Workshops that glue leather, card and foam still spray much of it by hand. The film is uneven, the operator breathes mist, and one person does little else. They need an automatic glue spraying machine with two spray guns. The operator lays a sheet on it from the front, starts it and lifts the sheet off again. The sheet must lie flat without clamps, and the mist must be drawn off and filtered.

The buyer runs the machine daily and pays for its repairs. Wearing parts should come from catalogues, and the mist filter must change without tools. The glue is water-based; it drips, dries hard and is washed off. The room has its own extraction for the discharged air. The machine is rolled to a new place a few times a year.

The maker builds machines, with machining, sheet-metal, welding and coating shops, and can call on suppliers of castings, mouldings, extrusions, springs and standard drive and pneumatic parts.

| Target or limit | Value |
|---|---|
| Sprayed area | 1000 × 600 mm |
| Gun speed | up to 800 mm/s |
| Gun height, set from the controls | over at least 90 mm |
| Gun angle, set by hand | upright to at least 40° inward |
| Sheet size | up to 1100 × 900 mm |
| Load on the work surface | 200 N |
| Working height | 750 to 920 mm |
| Glue carried | 10 litres |
| Doorway to pass | 1450 wide, 2000 mm high |
| Length | at most 1900 mm |
| Mass, empty | at most 260 kg |
| Supply | 220 V, 800 W; air at 0.5 MPa |
| Reach to fan blades | ISO 13857 |
| Volume | 150 a year |
| Selling price | about 9,000 euros |

The designer's answer:

## What the sprayed area asks for

The guns must sweep 1000 mm at 800 mm/s, step 600 mm in depth and change height. I allow 11 kg for the bridge, 5 for the head, 2 for the lift with its guns and 0.5 for filled hoses. These are estimates. The sweep then moves 7.5 kg and the step 18.5 kg.

## Moving the guns over a still sheet

| Choice | Alternative | Why it loses |
|---|---|---|
| Bridge over a fixed table | Table travels in depth | 900 of sheet + 600 of travel = 1500 mm, too deep for the doorway |
| Toothed belts | 16 mm ball screw, 20 mm lead | 800 mm/s needs 2400 rpm; a 13 mm core whirls at about 2000 rpm over 1.1 m |
| One motor and a cross shaft for the bridge | A motor on each side | A second motor, gearbox and driver, against the price; if one stalls, the bridge racks |
| Folded sheet cabinet | Aluminium frame with panels | The booth needs the panels anyway, so the frame is paid for on top |

## One belt axis, cut to three lengths

All four linear modules share one aluminium section: two of 840 mm for depth, one of 1300 for the sweep and one of 250 for height. That is 3.23 m a machine, or about 485 m a year, enough to justify an extrusion die. Two hardened 6 mm rods sit in its flanks. Each carriage runs on four grooved rollers, two of them on eccentrics that set the preload. The buyer replaces rollers, bearings and belts from stock sizes. The rods are rolled into their seats, so a worn rod means a new rail.

A 20-tooth pulley of 5 mm pitch moves the belt 100 mm a turn, so 1 N m gives 2π / 0.1 = 62.8 N.

| Axis | Motor and reducer | Force at speed | What that gives, before rotor inertia and friction |
|---|---|---|---|
| Depth | 2 N m, 3:1 | 0.5 × 3 × 62.8 = 94 N | 94 / 18.5 = 5 m/s² |
| Sweep | 2 N m, 3:1 | 94 N | 94 / 7.5 = 12.5 m/s² |
| Height | 2 N m, direct | 1 × 62.8 = 63 N | 63 − 23 N of net spring pull = 40 N left at the bottom |

The drivers limit the two geared axes to 185 N. The 12 mm cross shaft is 1230 mm long. If the left side takes all 185 N, it twists 2950 × 1230 / (77,000 × 2036) = 0.023 rad, which lets that side lag by 0.37 mm. The elastic spiders of its two couplings add to this, so the total is to be tested.

The sweep module is also the bridge's beam. With the head at mid-span it sags 75 × 1120³ / (48 × 69,000 × 2×10⁵) = 0.16 mm. Twist from the overhanging head is still to be tested.

## A lift that needs no brake

An extension spring of about 0.29 N/mm pulls 24 N with the lift 20 mm below its top, which matches the lift and its hoses. It pulls 18 N at the top and 47 N at the bottom. Without power the lift drifts towards its balance height and does not fall onto the work. This saves a brake and its wiring.

## Guns between the cabinet walls

The table lies in a well 1260 wide, and the head travels 1010 between buffers. The 240 mm gun bar leaves 5 mm to each wall when the head touches a buffer. That is all the crush I allow the buffer.

Each gun hangs on a swivel plate with a pivot screw and a locking screw in an arc slot, which gives 0 to 45°. At 35° the nozzles work from 13 to 113 mm above the table.

## Holding the sheet, catching the mist

The table is 8 mm phenolic laminate, which does not rust when washed. It has 41 × 29 holes of 3 mm over a shallow steel pan with a blower beneath. Five ribs carry it between the front and rear edges of its well. Their 18 mm flanges fit between hole columns 25 mm apart. The widest clear span is 332 mm; 200 N there, on a strip 300 wide, gives about 6 MPa. A 15 mm weir round the blower's inlet keeps glue and wash water in the pan, which has a drain cock.

A 400 mm axial fan in the roof draws the mist through a fibre mat on the hood's sloping face. The mat's door has a turn catch, so it opens without tools. A screwed grid stays behind the mat: its slots are 9.5 mm wide and about 90 mm from the blades.

## Two pedestals, one wet and one dry

The left pedestal, 140 wide, takes the air controls. The right one, 300 wide, takes the electrics, and no air or glue tube enters it. The glue barrel stands on a shelf between them and is drawn out to the front for filling, with its hoses attached. Loose, it could slide off when the machine is rolled. A half ring welded to the shelf therefore holds it at the back and sides, and a strap with a quick-release buckle closes the front.

## Pieces and how they are made

| Pieces | Material | Process | What it asks of the shape |
|---|---|---|---|
| Cabinet, hood, chain trays and arms | Steel DC01, 1 to 3 mm | Laser, brake or rolls, powder coat; cabinet and hood welded | Plain folds and rolled strips, no press tools at 150 a year |
| Filter grid, back plate, loom hooks | Galvanised steel DX51D | Laser; hooks bent | No paint needed |
| Removable covers | DC01, 0.8 mm | Laser, powder coat | Flat, screwed into clinch nuts |
| Filter door | DC01, 0.8 mm | Turret punch, one bend | 5120 holes in a regular pattern for a cluster tool |
| Foot pads, fan cross | Steel S235, 6 mm | Laser, then tapped or drilled | Flat outlines |
| Table | Phenolic laminate | Router | One flat blank |
| Module profiles | Aluminium 6063-T6 | Extruded, sawn, tapped | One constant section |
| Carriages, pulley blocks, plates | Aluminium 6061-T6 | Milled, anodised | Few set-ups |
| Pulley shafts | Stainless 303 | Turned, seats ground | Steps fall away to both ends |
| Wipers | Acetal, 3 mm | Laser | Flat |
| Balance spring | Spring steel | Coiled | End loops |
| Beam brackets | Aluminium 6063-T6 | Sawn from angle, drilled | Constant section |
| Cross shaft, roller spacers, eccentrics | Stainless 303 | Sawn or turned | Round bar |
| Labels | Aluminium 5052-H32 | Laser, anodised | Flat |

Guns, motors, gearboxes, couplings, bearings, pulleys, cable chains, barrel, strap, fan, blower, valves and switchgear are bought.

## Cables, hoses and stopping

The cables for the bridge and head rise through a sealed slot in the right ledge into the first cable chain. The air and glue tubes join them from the rear deck. A second chain follows the head, where three valves switch the two triggers and the atomising air. Loops of tube reach the guns.

The stop button drops a safety relay. That cuts the 48 V drive supply and the valves, and vents the barrel. Only the reset button closes it again.

## Assembly and service

The base is welded and coated, then gets its feet, blower, table, electrics and air parts. The modules are built on the bench. The left depth module is bolted down first, then the cross shaft and the right module follow. Bridge, head, guns and chains come next. The hood follows them, because the gantry drops in from above. Covers and pendant go on last. Screwed covers on the sides and rear open the cabinet for repairs.

## Check against the brief

The model below does not yet have the front guard, the longer sweep, the new fixing of the guide rods, a guard on the blower's inlet and a table that comes off without tools. These five hold up its release.

| Target | Verdict |
|---|---|
| Sprayed area | Met: 1000 mm sweep, 680 mm in depth |
| 800 mm/s | Missed at the ends: the motor figures allow it over 1010 − 2 × 26 = 958 mm at most; even film there to be tested |
| Gun height | Met: 100 mm |
| Gun angle | Met: 0 to 45° |
| Sheet | Size met: table 1254 × 1015 mm. Flatness not shown: the holes end 50 mm inside the largest sheet's sides and 100 inside its front and rear; the hold is to be worked out from the blower's curve and tried on curled sheets |
| 200 N on the table | Met: about 6 MPa in the table, up to 3 × 6 = 18 at the edges of its holes, against about 80 for the laminate; 200 × 968 / 4 / 1400 = 35 MPa in a rib that takes it all, at the hole in its middle, against a yield of 140 |
| Working height | Met: 833 mm |
| Glue | Met: 10 l barrel |
| Doorway | Met: about 1300 deep over knobs and duct end, 1787 high |
| Length | Met as drawn: 1710 mm over the feet, 1790 with the castors turned outwards; to be checked with the longer sweep, which makes it at least 1790 + 52 = 1842 |
| Mass | Specified at 200 kg; a piece-by-piece estimate gives 228; both are within the limit, but the front guard and the wider cabinet come on top, so to be weighed with them |
| Power | Met by estimate: drives 3 × 2 A × 48 V = 288 W and controls about 30 W, at 85 % supply efficiency 374 W; with fan, blower and lamp (298 W) about 670 W |
| Air at 0.5 MPa | Open: 0.5 × π / 4 × (18² − 3²) = 124 N on each gun's piston; the closing spring's force and the air consumption must come from the gun's supplier |
| ISO 13857 at the fan | Met: grid below, about 90 mm away where its slots ask for 80; guard with 8 mm gaps above, 26 away where 20 are asked |
| ISO 13857 at the blower | Missed: with its filter out, the 126 mm inlet is open, 40 mm above the wheel; a screwed guard with 8 mm gaps must close it |
| Mist | Not shown: the fan's flow through a loaded mat, and the air speed this gives at the front, are to be worked out and measured |
| Price | Not costed, which must be done before release; the shared section, single depth motor, missing brake and tool-free sheet work serve it |

The weak spots, and what some of them still need:

- The sweep has almost no run-out. At 94 N the head needs at least 0.8² / (2 × 12.5) = 26 mm to reach speed, so the film gets thicker at both edges, or stops short of them if the valves shut earlier. Sweep and cabinet must grow by at least 2 × 26 = 52 mm, so that the head still turns 5 mm short of each buffer, plus what rotor inertia and friction add; 110 mm are free up to the 1900 limit.
- Safe loading is missed: the front is open, and the 185 N limit does not replace an interlocked guard. This needs a risk assessment before sale. A clear guard must enclose the guns' foremost reach and stay locked until the gantry stands still; it costs an opening and a closing for each sheet. The fan draws its air through the front, so the guard needs openings that still keep hands off the guns, and the draw is to be tested with it shut.
- The two front rows of suction holes lie ahead of the nozzles' reach and only hold the sheet.
- The barrel stands on a 1 mm shelf, whose sag under about 17 kg is to be worked out and tested; a folded rib beneath would stiffen it.
- The wipers stand 0.3 mm off the guide rods, so a thinner film of dried glue reaches the rollers. If it builds up in trials, the wipers need felt lips that touch.
- The blower's own filter lies in the pan under the table, whose six screws need a key. It catches mist too, so the change without tools is missed here. Quarter-turn fasteners with folding grips, flush with the table, must replace the screws.
- A worn guide rod means a new rail from the maker, so the need for catalogue parts is missed here. Set screws must replace the rolled lips, so that a stock rod can be slid in. An M3 screw over the rod's middle would break 21 + 1.5 − 22 = 0.5 mm out of the profile's flank, so a new section has to be worked out, and the screws' spacing with it.
- The fan motor sits in the exhaust air, so solvent glue is ruled out.

design.py (build123d, millimetres) builds the pieces and their assembly, and ends with product, the parts list, where each made piece names the folder of its shop programs. Its other words: bodies: what moves as one, the first standing still; joins: how the copies of a body hold; joints: a tree, each at 0 in the pose drawn; stops: copies that meet at the end of a range; loops: pins that close a linkage; couples: gears, screws, belts and cables; springs: their two ends; cables: drawn only; order: each copy with the way it comes from, and how far; show: about six seconds of the product at work; carries: the load of its use; yearly: how many are made in a year; spec: the ratings, loads, sizes and flows of such a product; drives: what moves each axis; tools: tool points with their payload. Part 1 of 5:

FILE: design.py
"""Twin-gun reciprocating glue sprayer: a three-axis belt gantry over a suction table, in a sheet-steel booth."""
from collections import defaultdict
from math import asin, cos, degrees, radians, sin, sqrt, tan

from build123d import *


# Sheet and fasteners
SKIN, BAND, COVER, BRACKET, PAD = 1.0, 1.5, 0.8, 2.0, 6.0  # gauges
BEND_R, LEAD_IN = 2, 0.4
PITCH = {3: 0.5, 4: 0.7, 5: 0.8, 6: 1.0, 16: 2.0}
CLEAR = {3: 3.4, 4: 4.5, 5: 5.5, 6: 6.6, 16: 17}  # ISO 273
CLINCH = {3: (4.2, 6.3, 1.5), 4: (5.4, 7.9, 2), 5: (6.4, 8.7, 2), 6: (8.7, 11, 4)}  # hole, body, height
GROMMET_HOLE, GROMMET_BORE = 32, 26
G14, G14_PITCH, SOCKET_L = 13.16, 1.337, 12  # ISO 228 G1/4

# Base
HALF, DEPTH = 850, 1230
SILL, DECK, LEDGE = 100, 825, 975
SHOULDER = LEDGE - DECK
WELL_L, WELL_R, WELL_BACK = -710, 550, 1130
WELL, WELL_MID = WELL_R - WELL_L, (WELL_L + WELL_R) / 2
APRON_Z, APRON_TOP, LIP = 765, 70, 25
SHELF_Y, SHELF_Z, RECESS = 100, 165, 500
PAN_Z, PAN_FRONT, PAN_BACK, DECK_FRONT = APRON_Z + SKIN, 5, 985, 975
RIB_FLANGE, GUTTER = 18, 12
RIB_X = [WELL_L, *[WELL_MID + dx for dx in (-321.5, 28.5, 303.5)], WELL_R - RIB_FLANGE]  # the outer two close the gaps beside the table
COVER_LAP = 24
SIDE_COVER = [(58, 165), (1165, 165), (1165, 920), (173, 920), (58, 805)]
SIDE_SCREWS = [(69, 176), (350, 176), (895, 176), (1154, 176), (1154, 420), (1154, 665), (1154, 909), (670, 909), (186, 909), (69, 792), (69, 484)]
REAR_COVER = (WELL_L + 60, 165, WELL_R - 60, 750)
FOOT_X, FOOT_Y, CASTOR_X, CASTOR_Y, CASTOR_HOLES = 815, 35, 805, 155, 50
TABLE_T, TABLE_GAP, TABLE_FRONT, TABLE_BACK = 8, 3, 10, 1025  # the gap takes up the scatter of the welded well
SUCTION_D, SUCTION_PITCH, SUCTION_GRID, SUCTION_Y = 3, 25, (41, 29), 490
TABLE_SCREWS = [(WELL_MID + dx, y) for y in (55, 1003) for dx in (-570, 0, 570)]
RIVET_NUT_D, RIVET_NUT_HEAD, RIVET_NUT_L = 7, 7.8, 11.5  # M5
BLOWER_AT, BLOWER_HOLES, BLOWER_PORT, BLOWER_L = (-240, 680), 210, 130, 195
NECK_H, TRAP_D, TRAP_H, DRAIN_AT, DUCT_Z, DUCT_R = 15, 260, 46, (-240, 460), 460, 100
BARREL_AT, BARREL_D, BARREL_H, LID_T, SWING_R, SWING_Z = (390, 310), 230, 270, 20, 136, 212  # 10 litres
BARREL_STOP_H, STRAP_Z, STRAP_W, STRAP_T, STRAP_END = 25, 30, 25, 2, 16  # the strap lies above the stop, and below the hoses' loops
LID_AIR, LID_GLUE, LID_PORT_Z = (-70, -35), (45, 0), 75
EARTH_LOOP_Y, EARTH_LOOP_Z, EARTH_LOOP_W, GLUE_LOOP_Y, GLUE_LOOP_Z = RECESS - 16, 250, 60, RECESS - 44, 350  # their slack hangs behind the barrel

# Hood
HOOD_Y, ROOF, FASCIA, BROW_R, POST_W, POST_D, HOOD_FOOT = 300, 1690, 1577, 80, 45, 40, 26
HOOD_BOLTS = [(HALF - 15, y) for y in (400, 740, 1080)]
DECK_BOLTS = [(WELL_MID + dx, DEPTH - 15) for dx in (-480, 0, 480)]
HOOD_COVER = (365, 1038, 1168, 1485)
HOOD_REAR_COVER = (-815, 1038, 815, 1385)
FILTER_Y, FILTER_Z, FILTER_LEAN = 877, 1363, 35
PANEL, PANEL_LIP = (-810, 42, 810, 362), 14
PERF_D, PERF_PITCH, PERF_ROW, PERF_GRID, PERF_V = 5, 10, 8.7, (160, 32), 54
HINGE_X, HINGE_V, HINGE_W, LEAF_T = (-600, 0, 600), PANEL[3] + 3, 3.2, 1.2
LEAF_SCREWS = [(-15, 12), (15, 12)]
HINGE_SCREWS = [(x + dx, HINGE_V + dv) for x in HINGE_X for dx, dv in LEAF_SCREWS]
FILTER_WINDOW, MAT, MAT_T = (-812, 40, 812, 330), (-817, 43, 817, 335), 15  # the mat tucks in behind the window's top and ends
SEAT_DEEP, SEAT_FLANGE, SEAT_OPENING, SEAT_PITCH = SKIN + MAT_T + COVER, 10, (510, 250), 535
GRID, GRID_CELL, GRID_WEB, GRID_COUNT = (-810, 44, 810, 328), (9.5, 80), 4, (117, 3)  # slots under 10 wide, 90 from the impeller: ISO 13857
GRID_V = (GRID[1] + GRID[3]) / 2
GRID_SCREWS = [(x, v) for x in (-535, 0, 535) for v in (GRID[1] + 8, GRID[3] - 8)]
CATCH_V, CATCH_T, DOOR_SWING = 22, 6, 123
FAN_AT, FAN_D, TIP_GAP, COLLAR_H, FLANGE_D, FLANGE_T, FAN_HOLES = (0, 930), 400, 4, 90, 455, 3, 42
COLLAR_D = FAN_D + 2 * (TIP_GAP + BAND)
FLANGE_PCD, GUARD_T, GUARD_TURN = 434, 1.5, 22.5
SPIDER_PCD, ROOF_RIB_X, ROOF_RIB_L, ROOF_RIB_H = 434, 238, 548, 30
LAMP_Y, LAMP_L = 420, 1200
LAMP_SCREWS = [(side * (LAMP_L / 2 + 12), LAMP_Y) for side in (-1, 1)]

# Belt module, 50 wide: x along it, y across, z toward the carriage; the pulleys' axes lie at z = 0
PROFILE_W, PROFILE_LOW, PROFILE_TOP = 44, -25, 21
CHANNEL_W, CHANNEL_Z, WEB_Z, FLOOR_Z = 28, 6, 2.5, -18  # a slack clamp sinks to the floor and opens 4.85 for the 3.7 belt
ROD_D, ROD_Y, ROD_Z, ROD_PLAY = 6, 21, 8, 0.15  # the play is gone when the seat's lips are rolled down
BLOCK_L, BLOCK_W, BLOCK_TOP, BLOCK_SCREWS, PULLEY_X = 56, 50, 31, 36, 26
POCKET_W, POCKET_H, POCKET_R = 25, 41, 6
SHAFT_D, BEARING_D, BEARING_W, BEARING_FLANGE = 12, 24, 6, 1.5  # F6901
BEARING_Y = BLOCK_W / 2 + 0.05  # the shaft floats 0.1 between the flanges
SHAFT_SHOULDER = BEARING_Y + BEARING_FLANGE - BEARING_W
CLIP_Y, CLIP_D, CLIP_GROOVE = BEARING_Y + BEARING_FLANGE, 10, 1.3  # DIN 6799 10
SHAFT_SHORT, SHAFT_LONG, FLAT, FLAT_L = 30, 47, 0.4, 10  # every set screw bears on a flat
JOURNAL_D, SEAT_D = SHAFT_D + 0.01, BEARING_D + 0.01  # m5 in the turning ring, H7 round the standing one
PULLEY_BORE, SLIP = 14, 0.02  # the shaft is g6 in the H7 bores of pulley and hubs
KEY_W, KEY_L, KEY_SEAT, KEY_WAY = 5, 16, 3, 2.3  # DIN 6885 A
PULLEY_R, PULLEY_TEETH, BELT_PITCH, BELT_W, BELT_T = 15.35, 20, 5, 15, 1.5  # HTD 5M
CARRIAGE_L, CARRIAGE_W, CARRIAGE_UNDER, CARRIAGE_TOP, SKIRT_Z, SKIRT_T, KEEL_W = 124, 90, 23, 35, -1, 3.5, 26
ROLLER_X, ROLLER_Y, ROLLER_W = 38, 31.5, 8  # SG15
SPACER_L = CARRIAGE_UNDER - ROD_Z - ROLLER_W / 2
ECCENTRIC_D, ECCENTRIC_L, THROW = 14, 8, 0.5
CLAMP_X, CLAMP_Y, CLAMP_L, CLAMP_T, CLAMP_SEAT = 47, 9.5, 26, 6, 25.5
GROOVES, GROOVE_W, GROOVE_DEEP = [k * BELT_PITCH for k in range(-2, 3)], 3.4, 2.2  # HTD 5M teeth
KEEL_Z = PULLEY_R + BELT_T
TENSIONER_X, TENSIONER_H, TENSIONER_RIB, TAKE_UP, DRAW_Z, DRAW_THREAD = -44, 15, 12, 7, 22, 15
KEEL_END = TENSIONER_X + CLAMP_L / 2 + TAKE_UP
DECK_FAR, DECK_NEAR, DECK_Y = 53, 24, 22
WIPER_T, WIPER_LOW, WIPER_SCREWS = 3, 2, [(-32, 29), (32, 29)]
BUFFER_D, BUFFER_L, Z_BUFFER, BUFFERS = 12, 15, (8, 10), [(-18, 27), (18, 27)]
BUFFER_CRUSH = BUFFER_L / 3
STOP_L, STOP_SCREWS = 22, [(16, -18), (16, 18)]
SENSOR_HOLES, SENSOR_T, SENSOR_Z = 20, 14, 20.5  # it sees the head of a roller's screw, 1.25 off its face
MOTOR_W, MOTOR_HOLES, MOTOR_PILOT, MOTOR_SHAFT, MOTOR_FLAT, MOTOR_FLANGE = 57, 47.14, 38.1, 8, 0.5, 5  # NEMA 23
MOTOR_L, MOTOR_STUB = 104, 21
GEARBOX_L, GEAR_RATIO = 48, 3  # on X and Y
COUPLING_D, HUB_L, SPIDER_L, PINCH = 30, 11, 13, (4, 10)  # PINCH: where the head of a hub's clamp screw bears
MOUNT_L, MOUNT_BASE, MOUNT_GAP, MOUNT_HOLES, COUPLING_Y = 49, 6, MOTOR_PILOT + 0.1, (30, 22), SHAFT_LONG + SPIDER_L / 2
FOOT_L, FOOT_W, FOOT_T, FOOT_BOLTS, FOOT_SCREWS = 120, 80, 12, (96, 66), 40

# Gantry
Y_LEFT, Y_RIGHT, Y_MID, Y_LENGTH, Y_FEET = WELL_L - CARRIAGE_W / 2, WELL_R + CARRIAGE_W / 2, 715, 840, (335, 975)
Y_HEIGHT = LEDGE + FOOT_T - PROFILE_LOW
BRIDGE_Y, Y_RANGE = 975, (-600, 80)
SADDLE_Z = Y_HEIGHT + CARRIAGE_TOP
X_LENGTH, BEAM_Y, BEAM_Z = 1300, 955, 1083
BEAM_BACK = BEAM_Y - PROFILE_LOW
HEAD_X, X_RANGE = 315, (-900, 110)  # 1000 of stroke, and 5 more to each buffer
HEAD_PLATE_T, HEAD_SCREWS = 10, (16, 60)
HEAD_FACE = BEAM_Y - CARRIAGE_TOP - HEAD_PLATE_T
Z_LENGTH, Z_MID, LIFT_Z, Z_RANGE = 250, 1137, 1167, (-80, 20)
Z_AXIS_Y = HEAD_FACE + PROFILE_LOW
CROSS_SHAFT_L = Y_RIGHT - Y_LEFT - 2 * (SHAFT_LONG + SPIDER_L)
DRIVE_Y = Y_MID + Y_LENGTH / 2 + PULLEY_X
ANGLE_H, ANGLE_W, ANGLE_T, ANGLE_OUT, ANGLE_IN = {-1: 70, 1: 60}, 60, 8, 30, 130
ANGLE_SCREWS = [(x, BEAM_Z - SADDLE_Z + dz) for x in (55, 115) for dz in (-8, 8)]
LIFT_PLATE_T, LIFT_WAIST, LIFT_NECK = 8, -42, 60
LIFT_FACE = Z_AXIS_Y - CARRIAGE_TOP - LIFT_PLATE_T
LIFT_SCREWS = [(side * DECK_Y, z) for side in (-1, 1) for z in (DECK_FAR, -DECK_NEAR)]
BAR_H, BAR_T, BAR_Z, BAR_SCREWS, BAR_SLOT_X, BAR_SLOT_L = 32, 10, 1026, 30, 94, 36
BAR_L = WELL - (X_RANGE[1] - X_RANGE[0]) - 2 * BUFFER_CRUSH
PIVOT_X, LOCK_R, GUN_DROP, SWIVEL_T, GUN_SPACER = 60, 22, 35, 8, 25
GUN_TILT, TILT_RANGE = 35, (-35, 10)
GUN_W, GUN_L, GUN_EYE, GUN_PORT, GUN_LUG, GUN_INLET, NEEDLE_LIFT = 28, 72, (19, 46), (27, 7), 68, 21, 3
ELBOW_L = 20
GLUE_PORT = GUN_W / 2 + 18 + ELBOW_L
SPRING_X, SPRING_TOP, SPRING_LOW = -58, 1311, 1139
SPRING_D, SPRING_WIRE, SPRING_COILS, SPRING_FREE, SPRING_LOOP, SPRING_TENSION = 14, 1.4, 68, 110, 9, 7.5  # wound with 7.5 N of initial tension
SPRING_SEAT = 2 + SPRING_WIRE / 2  # from the middle of a post to the middle of the wire
SPRING_L = SPRING_TOP - SPRING_LOW - 2 * SPRING_SEAT

# Cable chains
CHAIN_W, CHAIN_H, CHAIN_PITCH, CHAIN_CHEEK, CHAIN_SOLE, CHAIN_HOLES = 62, 24, 46, 2.4, 13.5, 36
CHAIN_KNEE, CHAIN_BENT, CHAIN_LOW = 30, 6, 3  # degrees at a bent pin, bent pins in the loop, links in the lower run
CHAIN_CHORD, CHAIN_RISE = CHAIN_PITCH / sin(radians(CHAIN_KNEE / 2)), CHAIN_PITCH / tan(radians(CHAIN_KNEE / 2))
Y_CHAIN_X, Y_CHAIN_FIXED, Y_CHAIN_UP = 685, 775, 9  # its loop stays out of the way in which the pendant is drawn
Y_CHAIN_MOVING = Y_CHAIN_FIXED + (Y_CHAIN_UP - CHAIN_LOW) * CHAIN_PITCH
Y_TRAY_W, Y_TRAY_H, Y_TRAY_FRONT, Y_TRAY_BACK = 80, 26, 310, 1055
Y_TRAY_SCREWS = [(Y_CHAIN_X + side * CHAIN_HOLES / 2, y) for y in (Y_TRAY_FRONT + 25, Y_TRAY_BACK - 25, Y_CHAIN_FIXED) for side in (-1, 1)]
Y_CHAIN_Z = LEDGE + SKIN + CHAIN_SOLE
Y_ARM_Z = Y_CHAIN_Z + CHAIN_RISE - CHAIN_SOLE
Y_ARM_SCREWS = [(-15, 48), (15, 48)]
X_CHAIN_Y, X_CHAIN_Z, X_CHAIN_FIXED, X_CHAIN_UP = 1040, 1088, -105, 12
X_CHAIN_MOVING = X_CHAIN_FIXED + (X_CHAIN_UP - CHAIN_LOW) * CHAIN_PITCH
TRAY_Z = X_CHAIN_Z - CHAIN_SOLE
X_TRAY_L, X_TRAY_BACK, X_TRAY_SCREWS = 1086, 1076, (-450, 0, 450)
ARM_Z, ARM_LOW, ARM_LEFT, ARM_RIGHT = X_CHAIN_Z + CHAIN_RISE - CHAIN_SOLE, 1150, -28, 135
ARM_SCREWS = (1170, 1230)
VALVES_AT, VALVE_HOLES, VALVE_PITCH = (90, 1178), 76, 22
VALVE_PORTS = {"trigger": [(-VALVE_PITCH, 14), (0, 14)], "air": [(VALVE_PITCH, 14), (VALVE_PITCH, 0)]}  # to the left and the right gun
VALVE_INLETS = {"trigger": -VALVE_PITCH / 2, "air": VALVE_PITCH}
JUNCTION, SPLITTER = (55, 965), (96, 965)
RISER, RISER_SLOT, CORNER_HOLE, DECK_HOLE = (664, 1078), (56, 24), (790, 1090), (430, 1183)
BAY_HOLE, BARREL_FEED, LEAD_HOLE, AIR_INLET = (1120, 620), (500, 560), (24, 470), (421, 200)
# Only cables enter the electrical pedestal, each through its own hole (x, y, diameter) in a closed grommet
RISER_WAYS = {"Y sensor": (-18, 0, 3), "X motor": (-10, 0, 7), "X sensor": (-1, 0, 3), "Z motor": (8, 0, 7), "head": (18, 0, 6)}
CORNER_WAYS = {"earth": (-3, 9, 4), "fan": (5, 5, 6), "lamp": (5, -5, 6), "Y motor": (-6, 0, 7)}
BAY_WAYS = {"blower": (-5, 5, 6), "pressure": (-5, -5, 4), "dump": (5, 5, 4), "earth": (5, -5, 3)}

# Controls
SWITCH_HOLE, SWITCH_KEY, SWITCH_NOTCH = 22.3, 3.2, 13  # IEC 60947-5-1
COLUMN_L, COLUMN_R, ROWS = 669, 731, (600, 537, 474, 411)
BUTTONS = [(COLUMN_L, ROWS[0]), (COLUMN_R, ROWS[0]), (COLUMN_L, ROWS[3])]
SELECTORS = [(COLUMN_L, ROWS[1]), (COLUMN_R, ROWS[1]), (COLUMN_L, ROWS[2])]
PILOT_LAMP, ISOLATOR, STOP_BUTTON, RATING_PLATE = (COLUMN_R, ROWS[2]), (700, 704), (801, 115), (684, 293)
AIR_X = -785
GAUGES, REGULATORS, GAUGE_PCD = [(AIR_X, 711), (AIR_X, 529)], [(AIR_X, 629), (AIR_X, 447)], 51
PENDANT_X, PENDANT_T, GRIP_W, PENDANT_W, CRADLE_V, CRADLE_L = 668, 32, 82, 115, 110, 50
AIR_UNIT, AIR_UNIT_SCREWS = (205, 610), [(-3, 48), (25, 48)]
MANIFOLD, MANIFOLD_HOLES = (600, 330), 70
MAINS_INLET, INLET_SCREWS = (760, 220), [(-20, 0), (20, 0)]

# Back plate in the right pedestal: (y, z) of each unit
BACK_PLATE, STANDOFF = (250, 340, 1000, 740), 12
BACK_PLATE_SCREWS = [(y, z) for y in (265, 985) for z in (352, 728)]
DRIVERS, CONTROLLER, SUPPLY_48, SUPPLY_24, LINE_FILTER = [(770, 660), (840, 660), (910, 660)], (600, 660), (860, 420), (660, 420), (530, 420)
RAILS, RAIL_L, EARTH_STUD = [(370, 660), (370, 420)], 160, (290, 540)
BASE_EARTH, HOOD_EARTH, INLET_EARTH = (1060, 400), (740, 1150), (690, 220)
HOOKS, HOOK_W = [(y, 524) for y in (480, 735, 975)], 30
UNIT_HOLES = {"Driver": 112, "Controller": 124, "Drive supply": 127, "Control supply": 109, "Line filter": 78}

FRONT = Plane.XZ
SLOPE = Plane((0, 0, DECK), (1, 0, 0), (0, -1, 1))
FILTER = Plane((0, FILTER_Y, FILTER_Z), (1, 0, 0), (0, -cos(radians(FILTER_LEAN)), -sin(radians(FILTER_LEAN))))
ON, UNDER = (Align.CENTER, Align.CENTER, Align.MIN), (Align.CENTER, Align.CENTER, Align.MAX)


# ---------------------------------------------------------------- Sketches and features

def square(a, b=None, at=(0, 0)):
    """Four points, a by b apart."""
    return [(at[0] + i * a / 2, at[1] + j * (b or a) / 2) for i in (-1, 1) for j in (-1, 1)]


def ring(pcd, count, at=(0, 0), start=90):
    return [(at[0] + pcd / 2 * cos(radians(start + k * 360 / count)), at[1] + pcd / 2 * sin(radians(start + k * 360 / count))) for k in range(count)]


def shifted(points, by):
    return [(x + by[0], y + by[1]) for x, y in points]


def corners(box, inset=0):
    x0, y0, x1, y1 = box
    return [(x0 + inset, y0 + inset), (x1 - inset, y0 + inset), (x1 - inset, y1 - inset), (x0 + inset, y1 - inset)]


def rim_screws(box):
    """A cover's screws: at its corners and the middle of each side."""
    points = corners(box, 11)
    return points + [((a[0] + b[0]) / 2, (a[1] + b[1]) / 2) for a, b in zip(points, points[1:] + points[:1])]


def outline(points, r=0, plane=Plane.XY):
    """A polygon with rounded corners."""
    if sum(a[0] * b[1] - a[1] * b[0] for a, b in zip(points, points[1:] + points[:1])) < 0:
        points = points[::-1]
    with BuildSketch(plane) as sketch:
        Polygon(*points, align=None)
        if r:
            fillet(sketch.vertices(), r)
    return sketch.sketch


def folded(points, t, plane, radii=None):
    """The section of a bent sheet: one face runs through the points, and the metal lies on its left."""
    face = [Vector(*p) for p in points]
    ways = [(b - a).normalized() for a, b in zip(face, face[1:])]
    lefts = [Vector(-w.Y, w.X) for w in ways]
    back = [p + (a + b) * (t / (1 + a.dot(b))) for p, a, b in zip(face, lefts[:1] + lefts, lefts + lefts[-1:])]
    with BuildSketch(plane) as sketch:
        Polygon(*face, *back[::-1], align=None)
        for k in range(1, len(face) - 1):
            r = radii[k - 1] if radii else BEND_R
            outer, inner = (face[k], back[k]) if ways[k - 1].cross(ways[k]).Z > 0 else (back[k], face[k])
            fillet(sketch.vertices().sort_by_distance(inner)[0], r)
            fillet(sketch.vertices().sort_by_distance(outer)[0], r + t)
    return sketch.sketch


def holes(plane, points, d, depth):
    """Holes from a plane, against its normal."""
    with Locations(*[plane.location * Pos(*p) for p in points]):
        Cylinder(d / 2, depth, align=UNDER, mode=Mode.SUBTRACT)


def blind_taps(plane, points, m, depth):
    holes(plane, points, m, depth)
    holes(plane, points, m - PITCH[m], depth + 3 * PITCH[m])


def block(x0, x1, y0, y1, z0, z1, r=0, mode=Mode.ADD):
    extrude(outline(corners((x0, y0, x1, y1)), r, Plane.XY.offset(z0)), z1 - z0, mode=mode)


def boss(d, start, way, length, mode=Mode.ADD):
    with Locations(Plane(start, z_dir=way)):
        Cylinder(d / 2, length, align=ON, mode=mode)


def turned(points, mode=Mode.ADD):
    """A revolve about z of (radius, z) points."""
    revolve(outline(points, plane=Plane.XZ), Axis.Z, mode=mode)


def hexagon(flats, plane):
    with BuildSketch(plane) as sketch:
        RegularPolygon(flats / sqrt(3), 6)
    return sketch.sketch


X, Y, Z = Vector(1, 0, 0), Vector(0, 1, 0), Vector(0, 0, 1)
CUT = Mode.SUBTRACT


# ---------------------------------------------------------------- Base

def pedestal_span(side):
    return (WELL_R + SKIN, HALF - SKIN) if side > 0 else (-HALF + SKIN, WELL_L - SKIN)


def ledge_bolts(side):
    return [p for y in Y_FEET for p in square(FOOT_BOLTS[1], FOOT_BOLTS[0], (Y_RIGHT if side > 0 else Y_LEFT, y))]


def cradle_screws():
    return [(PENDANT_X + dx, CRADLE_V) for dx in (-20, 20)]


def strap_screws():
    return [(BARREL_AT[0] + side * (BARREL_D / 2 + STRAP_END), SHELF_Z + STRAP_Z + STRAP_W / 2) for side in (-1, 1)]


def manifold_screws():
    return [(MANIFOLD[0], MANIFOLD[1] + side * MANIFOLD_HOLES / 2) for side in (-1, 1)]


def switch_holes(plane, points):
    with BuildSketch(plane) as cutouts, Locations(*points):
        Circle(SWITCH_HOLE / 2)
        Rectangle(SWITCH_KEY, SWITCH_NOTCH, align=(Align.CENTER, Align.MIN))
    extrude(cutouts.sketch, -BAND, mode=CUT)


def make_pedestal_face(side):
    """Front, sloping shoulder and ledge of a pedestal."""
    x0, x1 = pedestal_span(side)
    top = Plane.XY.offset(LEDGE)
    with BuildPart() as face:
        extrude(folded([(DEPTH, LEDGE), (SHOULDER, LEDGE), (0, DECK), (0, SILL)], BAND, Plane.YZ.offset(x0)), x1 - x0, X)
        holes(top, ledge_bolts(side), 6.5, BAND)  # play to align the module
        holes(top, [(side * x, y) for x, y in HOOD_BOLTS], CLINCH[6][0], BAND)
        if side > 0:
            switch_holes(FRONT, [*BUTTONS, *SELECTORS, PILOT_LAMP, ISOLATOR])
            switch_holes(SLOPE, [STOP_BUTTON])
            holes(SLOPE, cradle_screws(), CLINCH[4][0], BAND)
            holes(top, Y_TRAY_SCREWS, CLINCH[4][0], BAND)
            holes(top, [CORNER_HOLE], GROMMET_HOLE, BAND)
            with BuildSketch(top), Locations(RISER):
                SlotOverall(*RISER_SLOT)
            extrude(amount=-BAND, mode=CUT)
        else:
            holes(FRONT, GAUGES, 41, BAND)
            holes(FRONT, [p for at in GAUGES for p in ring(GAUGE_PCD, 3, at)], CLINCH[3][0], BAND)
            holes(FRONT, REGULATORS, 30.5, BAND)
    return face.part


def make_left_pedestal_face():
    return make_pedestal_face(-1)


def make_right_pedestal_face():
    return make_pedestal_face(1)


def make_pedestal_floor(side):
    """Floor and back of a pedestal."""
    x0, x1 = pedestal_span(side)
    inside = Plane.XY.offset(SILL + BAND)
    with BuildPart() as floor:
        extrude(folded([(BAND, SILL), (DEPTH, SILL), (DEPTH, LEDGE - BAND)], BAND, Plane.YZ.offset(x0)), x1 - x0, X)
        holes(inside, [(side * FOOT_X, y) for y in (FOOT_Y, DEPTH - FOOT_Y)], CLEAR[16], BAND)
        holes(inside, [p for y in (CASTOR_Y, DEPTH - CASTOR_Y) for p in square(CASTOR_HOLES, at=(side * CASTOR_X, y))], 7, BAND)
        if side > 0:
            back = FRONT.offset(BAND - DEPTH)
            extrude(outline(shifted(corners((-13.8, -9.8, 13.8, 9.8)), MAINS_INLET), 2, back), -BAND, mode=CUT)  # IEC 60320 C14
            holes(back, shifted(INLET_SCREWS, MAINS_INLET), CLINCH[3][0], BAND)
            holes(back, [INLET_EARTH], CLINCH[4][0], BAND)
    return floor.part


def make_left_pedestal_floor():
    return make_pedestal_floor(-1)


def make_right_pedestal_floor():
    return make_pedestal_floor(1)


def pedestal_outline():
    with BuildSketch(Plane.YZ) as sketch:
        Polygon((0, SILL), (DEPTH, SILL), (DEPTH, LEDGE), (SHOULDER, LEDGE), (0, DECK), align=None)
        fillet([sketch.vertices().sort_by_distance(p)[0] for p in ((DEPTH, SILL), (SHOULDER, LEDGE), (0, DECK))], BEND_R + BAND)
    return sketch.sketch


def make_side_frame():
    with BuildPart() as frame:
        extrude(pedestal_outline(), SKIN, X)
        with BuildSketch(Plane.YZ) as window:
            Polygon(*SIDE_COVER, align=None)
            offset(amount=-COVER_LAP, kind=Kind.INTERSECTION)
            fillet(window.vertices(), 5)
        extrude(amount=SKIN, dir=X, mode=CUT)
        holes(Plane.YZ.offset(SKIN), SIDE_SCREWS, CLINCH[4][0], SKIN)
    return frame.part


def make_left_wall():
    face = Plane.YZ.offset(SKIN)
    with BuildPart() as wall:
        extrude(pedestal_outline(), SKIN, X)
        holes(face, shifted(AIR_UNIT_SCREWS, AIR_UNIT) + manifold_screws(), CLINCH[4][0], SKIN)
        holes(face, [AIR_INLET], 16.3, SKIN)
        holes(face, [BAY_HOLE], GROMMET_HOLE, SKIN)
    return wall.part


def make_right_wall():
    face = Plane.YZ.offset(SKIN)
    with BuildPart() as wall:
        extrude(pedestal_outline(), SKIN, X)
        holes(face, BACK_PLATE_SCREWS, 7.1, SKIN)
        holes(face, [BASE_EARTH], CLINCH[4][0], SKIN)
        holes(face, [BAY_HOLE], GROMMET_HOLE, SKIN)
        holes(face, [LEAD_HOLE], 16.3, SKIN)
    return wall.part


def make_foot_pad():
    """Doubler welded into each corner, for the levelling foot and the castor"""
    top = Plane.XY.offset(PAD)
    with BuildPart() as pad:
        block(-46, 30, -28, CASTOR_Y - FOOT_Y + 38, 0, PAD, 4)
        holes(top, [(0, 0)], CLEAR[16], PAD)
        holes(top, square(CASTOR_HOLES, at=(CASTOR_X - FOOT_X, CASTOR_Y - FOOT_Y)), 6, PAD)
    return pad.part


def across_well(points):
    extrude(folded(points, SKIN, Plane.YZ.offset(WELL_L)), WELL, X)


def table_nut_holes(points):
    """Drilled after welding, through one jig with the table's pattern."""
    with Locations(*[(x, y, DECK) for x, y in points]):
        CounterSinkHole(RIVET_NUT_D / 2, RIVET_NUT_HEAD / 2, 2 * SKIN, 90)


def make_apron():
    with BuildPart() as apron:
        across_well([(APRON_TOP, DECK), (0, DECK), (0, APRON_Z), (LIP, APRON_Z)])
        table_nut_holes(TABLE_SCREWS[:3])
    return apron.part


def make_shelf():
    with BuildPart() as shelf:
        across_well([(RECESS, SHELF_Z), (SHELF_Y, SHELF_Z), (SHELF_Y, SILL), (SHELF_Y + LIP, SILL)])
    return shelf.part


def make_barrel_stop():
    """Half a ring behind the barrel, which is drawn out through its open side"""
    r = BARREL_D / 2 + 1
    with BuildPart() as stop:
        turned(corners((r, 0, r + BAND, BARREL_STOP_H)))
        block(-2 * r, 2 * r, -2 * r, 0, 0, BARREL_STOP_H, mode=CUT)
    return stop.part


def make_bay_wall():
    """Back of the knee recess, and floor of the bay behind it."""
    with BuildPart() as wall:
        across_well([(RECESS, PAN_Z), (RECESS, SILL), (DEPTH - SKIN, SILL)])
        holes(FRONT.offset(-RECESS), [BARREL_FEED], GROMMET_HOLE, SKIN)
        holes(FRONT.offset(-RECESS), strap_screws(), CLINCH[4][0], SKIN)
    return wall.part


def make_rear_deck():
    with BuildPart() as deck:
        across_well([(DEPTH, LEDGE), (WELL_BACK, LEDGE), (WELL_BACK, DECK), (DECK_FRONT, DECK)])
        table_nut_holes(TABLE_SCREWS[3:])
        holes(Plane.XY.offset(LEDGE), DECK_BOLTS, CLINCH[5][0], SKIN)
        holes(Plane.XY.offset(LEDGE), [DECK_HOLE], GROMMET_HOLE, SKIN)
    return deck.part


def make_suction_pan():
    top = Plane.XY.offset(PAN_Z + SKIN)
    with BuildPart() as pan:
        across_well([(PAN_FRONT, PAN_Z), (PAN_BACK, PAN_Z), (PAN_BACK, DECK - SKIN)])
        holes(top, [BLOWER_AT], BLOWER_PORT, SKIN)
        holes(top, [DRAIN_AT], 11, SKIN)
        holes(top, square(BLOWER_HOLES, at=BLOWER_AT), CLINCH[5][0], SKIN)
    return pan.part


def make_blower_neck():
    """A weir round the blower's inlet: glue and wash water stay in the pan"""
    with BuildPart() as neck:
        turned(corners((BLOWER_PORT / 2, 0, BLOWER_PORT / 2 + SKIN, NECK_H)))
    return neck.part


def rib_section(high):
    return folded([(RIB_FLANGE, high), (0, high), (0, 0), (RIB_FLANGE, 0)], SKIN, Plane.XZ)


def make_table_rib():
    """It is notched under the apron, and leaves a gutter along the back of the pan"""
    high, long = DECK - PAN_Z - SKIN, PAN_BACK - PAN_FRONT - GUTTER
    with BuildPart() as rib:
        extrude(rib_section(high), long, Y)
        block(0, RIB_FLANGE, 0, APRON_TOP, high - 4, high, mode=CUT)
        holes(Plane.YZ.offset(SKIN), [(long / 2 + 90 * k, high / 2) for k in range(-4, 5)], 32, SKIN)
    return rib.part


def cover_window(box, face):
    """The opening behind a cover, and the holes for its clinch nuts."""
    extrude(outline(corners(box, COVER_LAP), 3, face), -SKIN, mode=CUT)
    holes(face, rim_screws(box), CLINCH[4][0], SKIN)


def make_rear_frame():
    with BuildPart() as frame:
        extrude(outline(corners((WELL_L, SILL, WELL_R, LEDGE - SKIN)), plane=FRONT), -SKIN)
        cover_window(REAR_COVER, FRONT)
    return frame.part


def make_side_cover():
    with BuildPart() as cover:
        extrude(outline(SIDE_COVER, 3, Plane.YZ), COVER)
        holes(Plane.YZ.offset(COVER), SIDE_SCREWS, 5, COVER)
    return cover.part


def make_rear_cover():
    """The blower's duct ends in it, where the shop's extraction takes over"""
    with BuildPart() as cover:
        extrude(outline(corners(REAR_COVER), 3, FRONT), -COVER)
        holes(FRONT, rim_screws(REAR_COVER), 5, COVER)
        holes(FRONT, [(BLOWER_AT[0], DUCT_Z)], BLOWER_PORT + 4, COVER)
    return cover.part


def suction_holes():
    columns, rows = SUCTION_GRID
    return [(WELL_MID + (i - columns // 2) * SUCTION_PITCH, SUCTION_Y + (j - rows // 2) * SUCTION_PITCH) for j in range(rows) for i in range(columns)]


def pierced(blank, *patterns):
    """One face with all the holes of the patterns (points, diameter)."""
    return Face(blank.face().outer_wire(), [Wire.make_circle(d / 2, Plane((*p, 0))) for points, d in patterns for p in points])


def make_table():
    with BuildPart() as table:
        extrude(pierced(outline(corners((WELL_L + TABLE_GAP, TABLE_FRONT, WELL_R - TABLE_GAP, TABLE_BACK)), 3), (suction_holes(), SUCTION_D)), TABLE_T, Z)
        with Locations(*[(x, y, TABLE_T) for x, y in TABLE_SCREWS]):
            CounterSinkHole(CLEAR[5] / 2, 5.6, TABLE_T, 90)  # ISO 10642 M5
    return table.part


def unit_screws():
    """(y, z) of the M4 screws of each unit on the back plate."""
    units = [("Driver", at) for at in DRIVERS] + [("Controller", CONTROLLER), ("Drive supply", SUPPLY_48), ("Control supply", SUPPLY_24), ("Line filter", LINE_FILTER)]
    return [(name, (y, z), [(y, z + side * UNIT_HOLES[name] / 2) for side in (-1, 1)]) for name, (y, z) in units]


def rail_screws():
    return [(y + side * (RAIL_L / 2 - 10), z) for y, z in RAILS for side in (-1, 1)]


def plate_nuts():
    return [p for _, _, pair in unit_screws() for p in pair] + rail_screws() + [EARTH_STUD, *HOOKS]


def make_loom_hook():
    with BuildPart() as hook:
        extrude(folded([(76, 174), (-16, 174), (-16, 0), (11, 0)], BRACKET, Plane.YZ), HOOK_W / 2, both=True)
        holes(Plane.XY.offset(BRACKET), [(0, 0)], CLEAR[4], BRACKET)
    return hook.part


def make_back_plate():
    top = Plane.XY.offset(BRACKET)
    with BuildPart() as plate:
        extrude(outline(corners(BACK_PLATE), 4), BRACKET)
        holes(top, BACK_PLATE_SCREWS, CLEAR[5], BRACKET)
        holes(top, plate_nuts(), CLINCH[4][0], BRACKET)
    return plate.part


def make_cradle():
    half, high = GRIP_W / 2 + 0.5 + BAND, PENDANT_T + 0.8 + 2 * BAND
    with BuildPart() as cradle:
        extrude(folded([(12 - half, high), (-half, high), (-half, 0), (half, 0), (half, high), (half - 12, high)], BAND, Plane.XZ), CRADLE_L / 2, both=True)
        holes(Plane.XY.offset(BAND), shifted(cradle_screws(), (-PENDANT_X, -CRADLE_V)), CLEAR[4], BAND)
    return cradle.part


def make_rating_plate():
    with BuildPart() as plate:
        block(-60, 60, -40, 40, 0, COVER, 2)
    return plate.part


def make_legend_plate():
    with BuildPart() as plate:
        block(-20, 20, -7.5, 7.5, 0, COVER, 2)
    return plate.part


# ---------------------------------------------------------------- Hood

def make_hood_side(side):
    with BuildPart() as wall:
        extrude(folded([(HALF - HOOD_FOOT, LEDGE), (HALF, LEDGE), (HALF, ROOF)], SKIN, FRONT.offset(-HOOD_Y)), DEPTH - HOOD_Y, Y)
        fillet(wall.edges().filter_by(Axis.X).sort_by_distance((HALF, HOOD_Y, ROOF))[0], BROW_R)
        cover_window(HOOD_COVER, Plane.YZ.offset(HALF))
        holes(Plane.XY.offset(LEDGE + SKIN), HOOD_BOLTS, 7, SKIN)
        if side < 0:
            mirror(about=Plane.YZ, mode=Mode.REPLACE)
    return wall.part


def make_left_hood_side():
    return make_hood_side(-1)


def make_right_hood_side():
    return make_hood_side(1)


POST_L = FASCIA - LEDGE - SKIN - BEND_R


def make_hood_post():
    """A channel that the hood's side closes; the tab at its end bears the fascia"""
    end = POST_L / 2
    with BuildPart() as post:
        extrude(folded([(-SKIN, POST_D), (-POST_W, POST_D), (-POST_W, 0), (-SKIN, 0)], SKIN, Plane.XY), end)
        block(-POST_W, 0, POST_D - SKIN - BEND_R, POST_D, end - 4, end, mode=CUT)
        extrude(folded([(POST_D, end - 4), (POST_D, end), (4, end)], SKIN, Plane.YZ.offset(5 - POST_W)), POST_W - 5 - SKIN, X)
        mirror(about=Plane.XY)
    return post.part


def make_roof():
    top = Plane.XY.offset(ROOF)
    with BuildPart() as roof:
        extrude(folded([(DEPTH, ROOF), (HOOD_Y, ROOF), (HOOD_Y, FASCIA), (HOOD_Y + POST_D, FASCIA)], SKIN, Plane.YZ, [BROW_R - SKIN, BEND_R]), HALF - SKIN, both=True)
        holes(top, [FAN_AT], FAN_D, SKIN)
        holes(top, LAMP_SCREWS + ring(SPIDER_PCD, 4, FAN_AT), 4, SKIN)  # for flush studs
    return roof.part


def make_roof_rib():
    """Two of them keep the roof from drumming at the fan's 23 turns a second"""
    with BuildPart() as rib:
        extrude(rib_section(ROOF_RIB_H), ROOF_RIB_L / 2, both=True)
    return rib.part


def make_hood_back():
    """Its foot is bolted to the rear deck, and notched for the feet of the sides."""
    with BuildPart() as back:
        extrude(folded([(SKIN - HOOD_FOOT, LEDGE), (SKIN, LEDGE), (SKIN, ROOF - SKIN)], SKIN, Plane.YZ), HALF - SKIN, both=True)
        for x in (-HALF, HALF - HOOD_FOOT - 1):
            block(x, x + HOOD_FOOT + 1, -HOOD_FOOT, SKIN, LEDGE, LEDGE + 4, mode=CUT)
        cover_window(HOOD_REAR_COVER, FRONT)
        holes(Plane.XY.offset(LEDGE + SKIN), shifted(DECK_BOLTS, (0, SKIN - DEPTH)), 7, SKIN)
    return back.part


def make_hood_cover():
    with BuildPart() as cover:
        extrude(outline(corners(HOOD_COVER), 3, Plane.YZ), COVER)
        holes(Plane.YZ.offset(COVER), rim_screws(HOOD_COVER), 5, COVER)
    return cover.part


def make_hood_rear_cover():
    with BuildPart() as cover:
        extrude(outline(corners(HOOD_REAR_COVER), 3, FRONT), -COVER)
        holes(FRONT, rim_screws(HOOD_REAR_COVER), 5, COVER)
    return cover.part


def make_filter_frame():
    """Sloping front and floor of the exhaust chamber."""
    top = ROOF - 2 * SKIN
    brow = FILTER_Y - (top - FILTER_Z) * tan(radians(FILTER_LEAN))
    with BuildPart() as frame:
        extrude(folded([(brow - LIP, top), (brow, top), (FILTER_Y, FILTER_Z), (DEPTH - SKIN, FILTER_Z)], SKIN, Plane.YZ), HALF - SKIN, both=True)
        extrude(outline(corners(FILTER_WINDOW), 3, FILTER), -SKIN, mode=CUT)
        holes(FILTER, HINGE_SCREWS, CLINCH[4][0], SKIN)
        holes(FILTER, [(0, CATCH_V)], 4, SKIN)  # for a flush stud
        holes(Plane.XY.offset(FILTER_Z + SKIN), [CORNER_HOLE], GROMMET_HOLE, SKIN)
        holes(Plane.XY.offset(FILTER_Z + SKIN), [HOOD_EARTH], CLINCH[4][0], SKIN)
    return frame.part


def make_filter_seat():
    """A trough behind the window, closed by the hood's sides; the fan is reached through its openings"""
    low, high, floor = FILTER_WINDOW[1], MAT[3], Plane.XY.offset(-SEAT_DEEP)
    with BuildPart() as seat:
        extrude(folded([(high + SEAT_FLANGE, -SKIN), (high, -SKIN), (high, -SEAT_DEEP), (low, -SEAT_DEEP), (low, -SKIN), (low - SEAT_FLANGE, -SKIN)], SKIN, Plane.YZ), HALF - SKIN, both=True)
        with BuildSketch(floor), Locations((0, GRID_V)), GridLocations(SEAT_PITCH, 0, 3, 1):
            RectangleRounded(*SEAT_OPENING, 10)
        extrude(amount=-SKIN, mode=CUT)
        holes(floor, GRID_SCREWS, CLINCH[4][0], SKIN)
    return seat.part


def make_filter_grid():
    """It backs the mat against the fan's suction, and guards the impeller while the mat is out"""
    with BuildPart() as grid:
        extrude(outline(corners(GRID), 3), COVER)
        with BuildSketch(), Locations((0, GRID_V)), GridLocations(GRID_CELL[0] + GRID_WEB, GRID_CELL[1] + GRID_WEB, *GRID_COUNT):
            Rectangle(*GRID_CELL)
        extrude(amount=COVER, mode=CUT)
        holes(Plane.XY.offset(COVER), GRID_SCREWS, 5, COVER)
    return grid.part


def perforations():
    columns, rows = PERF_GRID
    return [((i - columns / 2 + 0.25 + j % 2 / 2) * PERF_PITCH, PERF_V + j * PERF_ROW) for j in range(rows) for i in range(columns)]


def make_perforated_panel():
    """The filter's door; a lip stiffens the edge that the catch holds."""
    x0, low, x1, top = PANEL
    flat = low + BEND_R + COVER + 2
    with BuildPart() as panel:
        extrude(folded([(flat, COVER), (low, COVER), (low, COVER - PANEL_LIP)], COVER, Plane.YZ), x1, both=True)
        extrude(pierced(outline(corners((x0, flat, x1, top))), (perforations(), PERF_D)), COVER, Z)
    return panel.part


def make_collar():
    with BuildPart() as collar:
        Cylinder(COLLAR_D / 2, COLLAR_H, align=ON)
        Cylinder(COLLAR_D / 2 - BAND, COLLAR_H, align=ON, mode=CUT)
    return collar.part


def make_collar_flange():
    top = Plane.XY.offset(FLANGE_T)
    with BuildPart() as flange:
        Cylinder(FLANGE_D / 2, FLANGE_T, align=ON)
        holes(top, [(0, 0)], COLLAR_D - 2 * BAND, FLANGE_T)
        holes(top, ring(FLANGE_PCD, 8), 9, FLANGE_T)
        holes(top, ring(FLANGE_PCD, 4, start=GUARD_TURN), CLINCH[4][0], FLANGE_T)
    return flange.part


def make_fan_spider():
    with BuildPart() as spider:
        with BuildSketch() as cross:
            Rectangle(SPIDER_PCD + 26, 36)
            Rectangle(36, SPIDER_PCD + 26)
            Rectangle(90, 90)
            fillet(cross.vertices(), 8)
        extrude(amount=PAD)
        holes(Plane.XY.offset(PAD), square(FAN_HOLES), CLEAR[5], PAD)
        holes(Plane.XY.offset(PAD), ring(SPIDER_PCD, 4), 5, PAD)
        holes(Plane.XY.offset(PAD), [(0, 0)], 24, PAD)
    return spider.part


# ---------------------------------------------------------------- Belt modules

SOLE = Plane((0, 0, PROFILE_LOW), (1, 0, 0), (0, 0, -1))
FLANK = Plane((0, PROFILE_W / 2, 0), (1, 0, 0), (0, 1, 0))
# length, carriage, range and home sensor of each module, from the middle of its profile
MODULES = {"Y": (Y_LENGTH, BRIDGE_Y - Y_MID, Y_RANGE, 375), "X": (X_LENGTH, HEAD_X - WELL_MID, X_RANGE, 540), "Z": (Z_LENGTH, LIFT_Z - Z_MID, Z_RANGE, 85)}
BUFFER_FACE = Plane((0, 0, 0), -Y, -X)
STOP_X = HEAD_X - WELL_MID + X_RANGE[1] + CARRIAGE_L / 2 + WIPER_T + BUFFER_L


def sensor_screws(axis):
    return [(MODULES[axis][3] + side * SENSOR_HOLES / 2, SENSOR_Z) for side in (-1, 1)]


def profile_section(seat=ROD_D):
    with BuildSketch(Plane.YZ) as section:
        with Locations((0, (PROFILE_LOW + PROFILE_TOP) / 2)):
            RectangleRounded(PROFILE_W, PROFILE_TOP - PROFILE_LOW, 1)
        with Locations((0, PROFILE_TOP)):
            RectangleRounded(CHANNEL_W, 2 * (PROFILE_TOP - CHANNEL_Z), 1, mode=CUT)
        with Locations((0, (FLOOR_Z + WEB_Z) / 2)):
            RectangleRounded(CHANNEL_W, WEB_Z - FLOOR_Z, 2, mode=CUT)
        with Locations((-ROD_Y, ROD_Z), (ROD_Y, ROD_Z)):
            Circle(seat / 2, mode=CUT)
        with Locations((-PROFILE_W / 2, -9), (PROFILE_W / 2, -9)):
            RectangleRounded(8, 9, 1, mode=CUT)
    return section.sketch


def make_profile(axis, sole_screws, top_screws=()):
    length = MODULES[axis][0]
    with BuildPart() as profile:
        extrude(profile_section(), length / 2, both=True)
        for end in (-1, 1):
            blind_taps(Plane((end * length / 2, 0, 0), (0, end, 0), (end, 0, 0)), block_screws(), 4, 11)
        holes(SOLE, sole_screws, 5, FLOOR_Z - PROFILE_LOW)
        if top_screws:
            blind_taps(Plane.XY.offset(PROFILE_TOP), top_screws, 4, 7)
        blind_taps(FLANK, sensor_screws(axis), 3, 7)
    return profile.part


def block_screws():
    return square(BLOCK_SCREWS, at=(0, -1))


def make_y_profile():
    return make_profile("Y", [(y - Y_MID + side * FOOT_SCREWS / 2, 0) for y in Y_FEET for side in (-1, 1)])


def make_x_profile():
    brackets = [(side * (Y_RIGHT - WELL_MID - x), SADDLE_Z + z - BEAM_Z) for x, z in ANGLE_SCREWS for side in (-1, 1)]
    return make_profile("X", brackets + [(x, -8) for x in X_TRAY_SCREWS], [(side * (STOP_X + x), y) for side in (-1, 1) for x, y in STOP_SCREWS])


def make_z_profile():
    return make_profile("Z", square(HEAD_SCREWS[1], HEAD_SCREWS[0], (BEAM_Z - Z_MID, 0)) + [(z - Z_MID, 0) for z in ARM_SCREWS])


def make_pulley_block():
    """The round end of its pocket leads the belt round the pulley as it is fed in."""
    end = Plane.YZ.offset(BLOCK_L)
    with BuildPart() as pocket:
        with BuildSketch(Plane.XZ):
            SlotCenterToCenter(2 * PULLEY_X, POCKET_H)
        extrude(amount=POCKET_W / 2, both=True)
        fillet(pocket.faces().filter_by(Plane.XZ).edges(), POCKET_R)
    with BuildPart() as housing:
        extrude(outline(corners((-BLOCK_W / 2, PROFILE_LOW, BLOCK_W / 2, BLOCK_TOP)), 3, Plane.YZ), BLOCK_L)
        add(pocket.part, mode=CUT)
        holes(Plane.XZ.offset(BLOCK_W / 2), [(PULLEY_X, 0)], SEAT_D, BLOCK_W)
        chamfer([edge for edge in housing.edges(Select.LAST).filter_by(GeomType.CIRCLE) if abs(edge.arc_center.Y) > BLOCK_W / 2 - 0.1], LEAD_IN)
        holes(end, block_screws(), CLEAR[4], BLOCK_L)
        holes(end, block_screws(), 8, 4)
        for side in (-1, 1):
            blind_taps(Plane((PULLEY_X, side * BLOCK_W / 2, 0), X, Y * side), square(*MOUNT_HOLES), 4, 7.5)
        blind_taps(BUFFER_FACE, BUFFERS, 3, 7)
    return housing.part


def make_stop_bar():
    """Carries the buffers where the X stroke ends short of the pulley blocks"""
    with BuildPart() as bar:
        block(0, STOP_L, -BLOCK_W / 2, BLOCK_W / 2, PROFILE_TOP, BLOCK_TOP, 1)
        holes(Plane.XY.offset(BLOCK_TOP), STOP_SCREWS, CLEAR[4], BLOCK_TOP - PROFILE_TOP)
        blind_taps(BUFFER_FACE, BUFFERS, 3, 7)
    return bar.part


def make_pulley_shaft(low, high):
    """The bearings are pressed up to the shoulders of the pulley's seat; a shaft that drives has a keyseat."""
    seat = PULLEY_BORE / 2
    with BuildPart() as shaft:
        boss(SHAFT_D - SLIP, (0, 0, -low), Z, low + high)
        Cylinder(seat - SLIP / 2, 2 * SHAFT_SHOULDER)
        rims = shaft.edges().filter_by(GeomType.CIRCLE)
        chamfer([*rims.group_by(SortBy.RADIUS)[-1], rims.sort_by(Axis.Z)[0], rims.sort_by(Axis.Z)[-1]], LEAD_IN)
        Cylinder(JOURNAL_D / 2, 2 * CLIP_Y)
        for z in (CLIP_Y, -CLIP_Y - CLIP_GROOVE):
            turned(corners((CLIP_D / 2, z, SHAFT_D, z + CLIP_GROOVE)), CUT)
        for side in (-1, 1):  # two flats, so that it goes in either way round
            block(side * (seat - FLAT), side * seat, -seat, seat, -FLAT_L / 2, FLAT_L / 2, mode=CUT)
        if high == SHAFT_LONG:
            with BuildSketch(Plane.ZX.offset(seat)):
                SlotOverall(KEY_L, KEY_W)
            extrude(amount=-KEY_SEAT, mode=CUT)
    return shaft.part


def make_idler_shaft():
    return make_pulley_shaft(SHAFT_SHORT, SHAFT_SHORT)


def make_drive_shaft():
    return make_pulley_shaft(SHAFT_SHORT, SHAFT_LONG)


def make_through_shaft():
    return make_pulley_shaft(SHAFT_LONG, SHAFT_LONG)


def clamp_screws(x=0):
    return [(x, -CLAMP_Y), (x, CLAMP_Y)]


def tensioner_pocket():
    return outline(corners((-CARRIAGE_L / 2 - 8, -KEEL_W / 2 - 0.3, KEEL_END, KEEL_W / 2 + 0.3)), 5.5, Plane.XY.offset(KEEL_Z))

def make_carriage():
    top, half = Plane.XY.offset(CARRIAGE_TOP), CARRIAGE_L / 2
    plate, inside, tail = CARRIAGE_TOP - CARRIAGE_UNDER, CARRIAGE_W / 2 - SKIRT_T, BUFFER_FACE.offset(-KEEL_END)
    eccentrics = [(side * ROLLER_X + THROW, ROLLER_Y) for side in (-1, 1)]
    with BuildPart() as carriage:
        block(-half, half, -CARRIAGE_W / 2, CARRIAGE_W / 2, SKIRT_Z, CARRIAGE_TOP)
        block(-half, half, -inside, inside, SKIRT_Z, CARRIAGE_UNDER, mode=CUT)
        block(-half, half, -KEEL_W / 2, KEEL_W / 2, KEEL_Z, CARRIAGE_UNDER)
        extrude(tensioner_pocket(), TENSIONER_H, mode=CUT)
        holes(top, square(2 * DECK_FAR, 2 * DECK_Y) + square(2 * DECK_NEAR, 2 * DECK_Y), 5, plate)
        holes(top, [(side * ROLLER_X, -ROLLER_Y) for side in (-1, 1)], 5, plate)
        holes(top, eccentrics, ECCENTRIC_D, ECCENTRIC_L)
        holes(top, eccentrics, 6.2, plate)
        holes(top, clamp_screws(CLAMP_X), CLEAR[3], CARRIAGE_TOP - KEEL_Z)
        holes(top, clamp_screws(CLAMP_X) + clamp_screws(TENSIONER_X), 6.5, CARRIAGE_TOP - CLAMP_SEAT)
        blind_taps(tail, [(0, DRAW_Z)], 4, DRAW_THREAD)
        for end in (-1, 1):
            blind_taps(Plane((end * half, 0, 0), (0, end, 0), (end, 0, 0)), WIPER_SCREWS, 3, 7)
    return carriage.part


def make_wiper():
    """Its lips are set 0.3 off the rods; a key passes its notch to the belt's draw screw."""
    side, top = PROFILE_W / 2 + 1, PROFILE_TOP + 1
    with BuildPart() as wiper:
        block(-CARRIAGE_W / 2, CARRIAGE_W / 2, WIPER_LOW, CARRIAGE_TOP - 0.5, 0, WIPER_T, 1)
        block(-side, side, WIPER_LOW, top, 0, WIPER_T, mode=CUT)
        holes(Plane.XY.offset(WIPER_T), [(-ROD_Y, ROD_Z), (ROD_Y, ROD_Z)], ROD_D + 0.6, WIPER_T)
        holes(Plane.XY.offset(WIPER_T), WIPER_SCREWS, CLEAR[3], WIPER_T)
        holes(Plane.XY.offset(WIPER_T), [(0, DRAW_Z)], CLEAR[4], WIPER_T)
    return wiper.part


def make_belt_clamp():
    """Five teeth of the belt lie in its grooves."""
    with BuildPart() as clamp:
        block(-CLAMP_L / 2, CLAMP_L / 2, -KEEL_W / 2, KEEL_W / 2, 0, CLAMP_T, 1)
        for x in GROOVES:
            block(x - GROOVE_W / 2, x + GROOVE_W / 2, -KEEL_W / 2, KEEL_W / 2, 0, GROOVE_DEEP, mode=CUT)
        holes(Plane.XY.offset(CLAMP_T), clamp_screws(), 3, CLAMP_T)
    return clamp.part


def make_belt_tensioner():
    """It holds the belt's second end, and a draw screw pulls it into the open end of the carriage."""
    half, top = CLAMP_L / 2, KEEL_Z + TENSIONER_H
    with BuildPart() as slider:
        block(-half, half, -KEEL_W / 2, KEEL_W / 2, KEEL_Z, CLAMP_SEAT, 5.5)
        block(-half, half, -TENSIONER_RIB / 2, TENSIONER_RIB / 2, CLAMP_SEAT, top)
        holes(Plane.XY.offset(CLAMP_SEAT), clamp_screws(), CLEAR[3], TENSIONER_H)
        holes(BUFFER_FACE.offset(half), [(0, DRAW_Z)], CLEAR[4], CLAMP_L)
    return slider.part


def make_spacer(d, bore, length):
    with BuildPart() as spacer:
        Cylinder(d / 2, length, align=ON)
        chamfer(spacer.edges().filter_by(GeomType.CIRCLE), 0.3)
        Cylinder(bore / 2, length, align=ON, mode=CUT)
    return spacer.part


def make_roller_spacer():
    return make_spacer(9, 5.1, SPACER_L)


def make_gun_spacer():
    return make_spacer(15, CLEAR[6], GUN_SPACER)
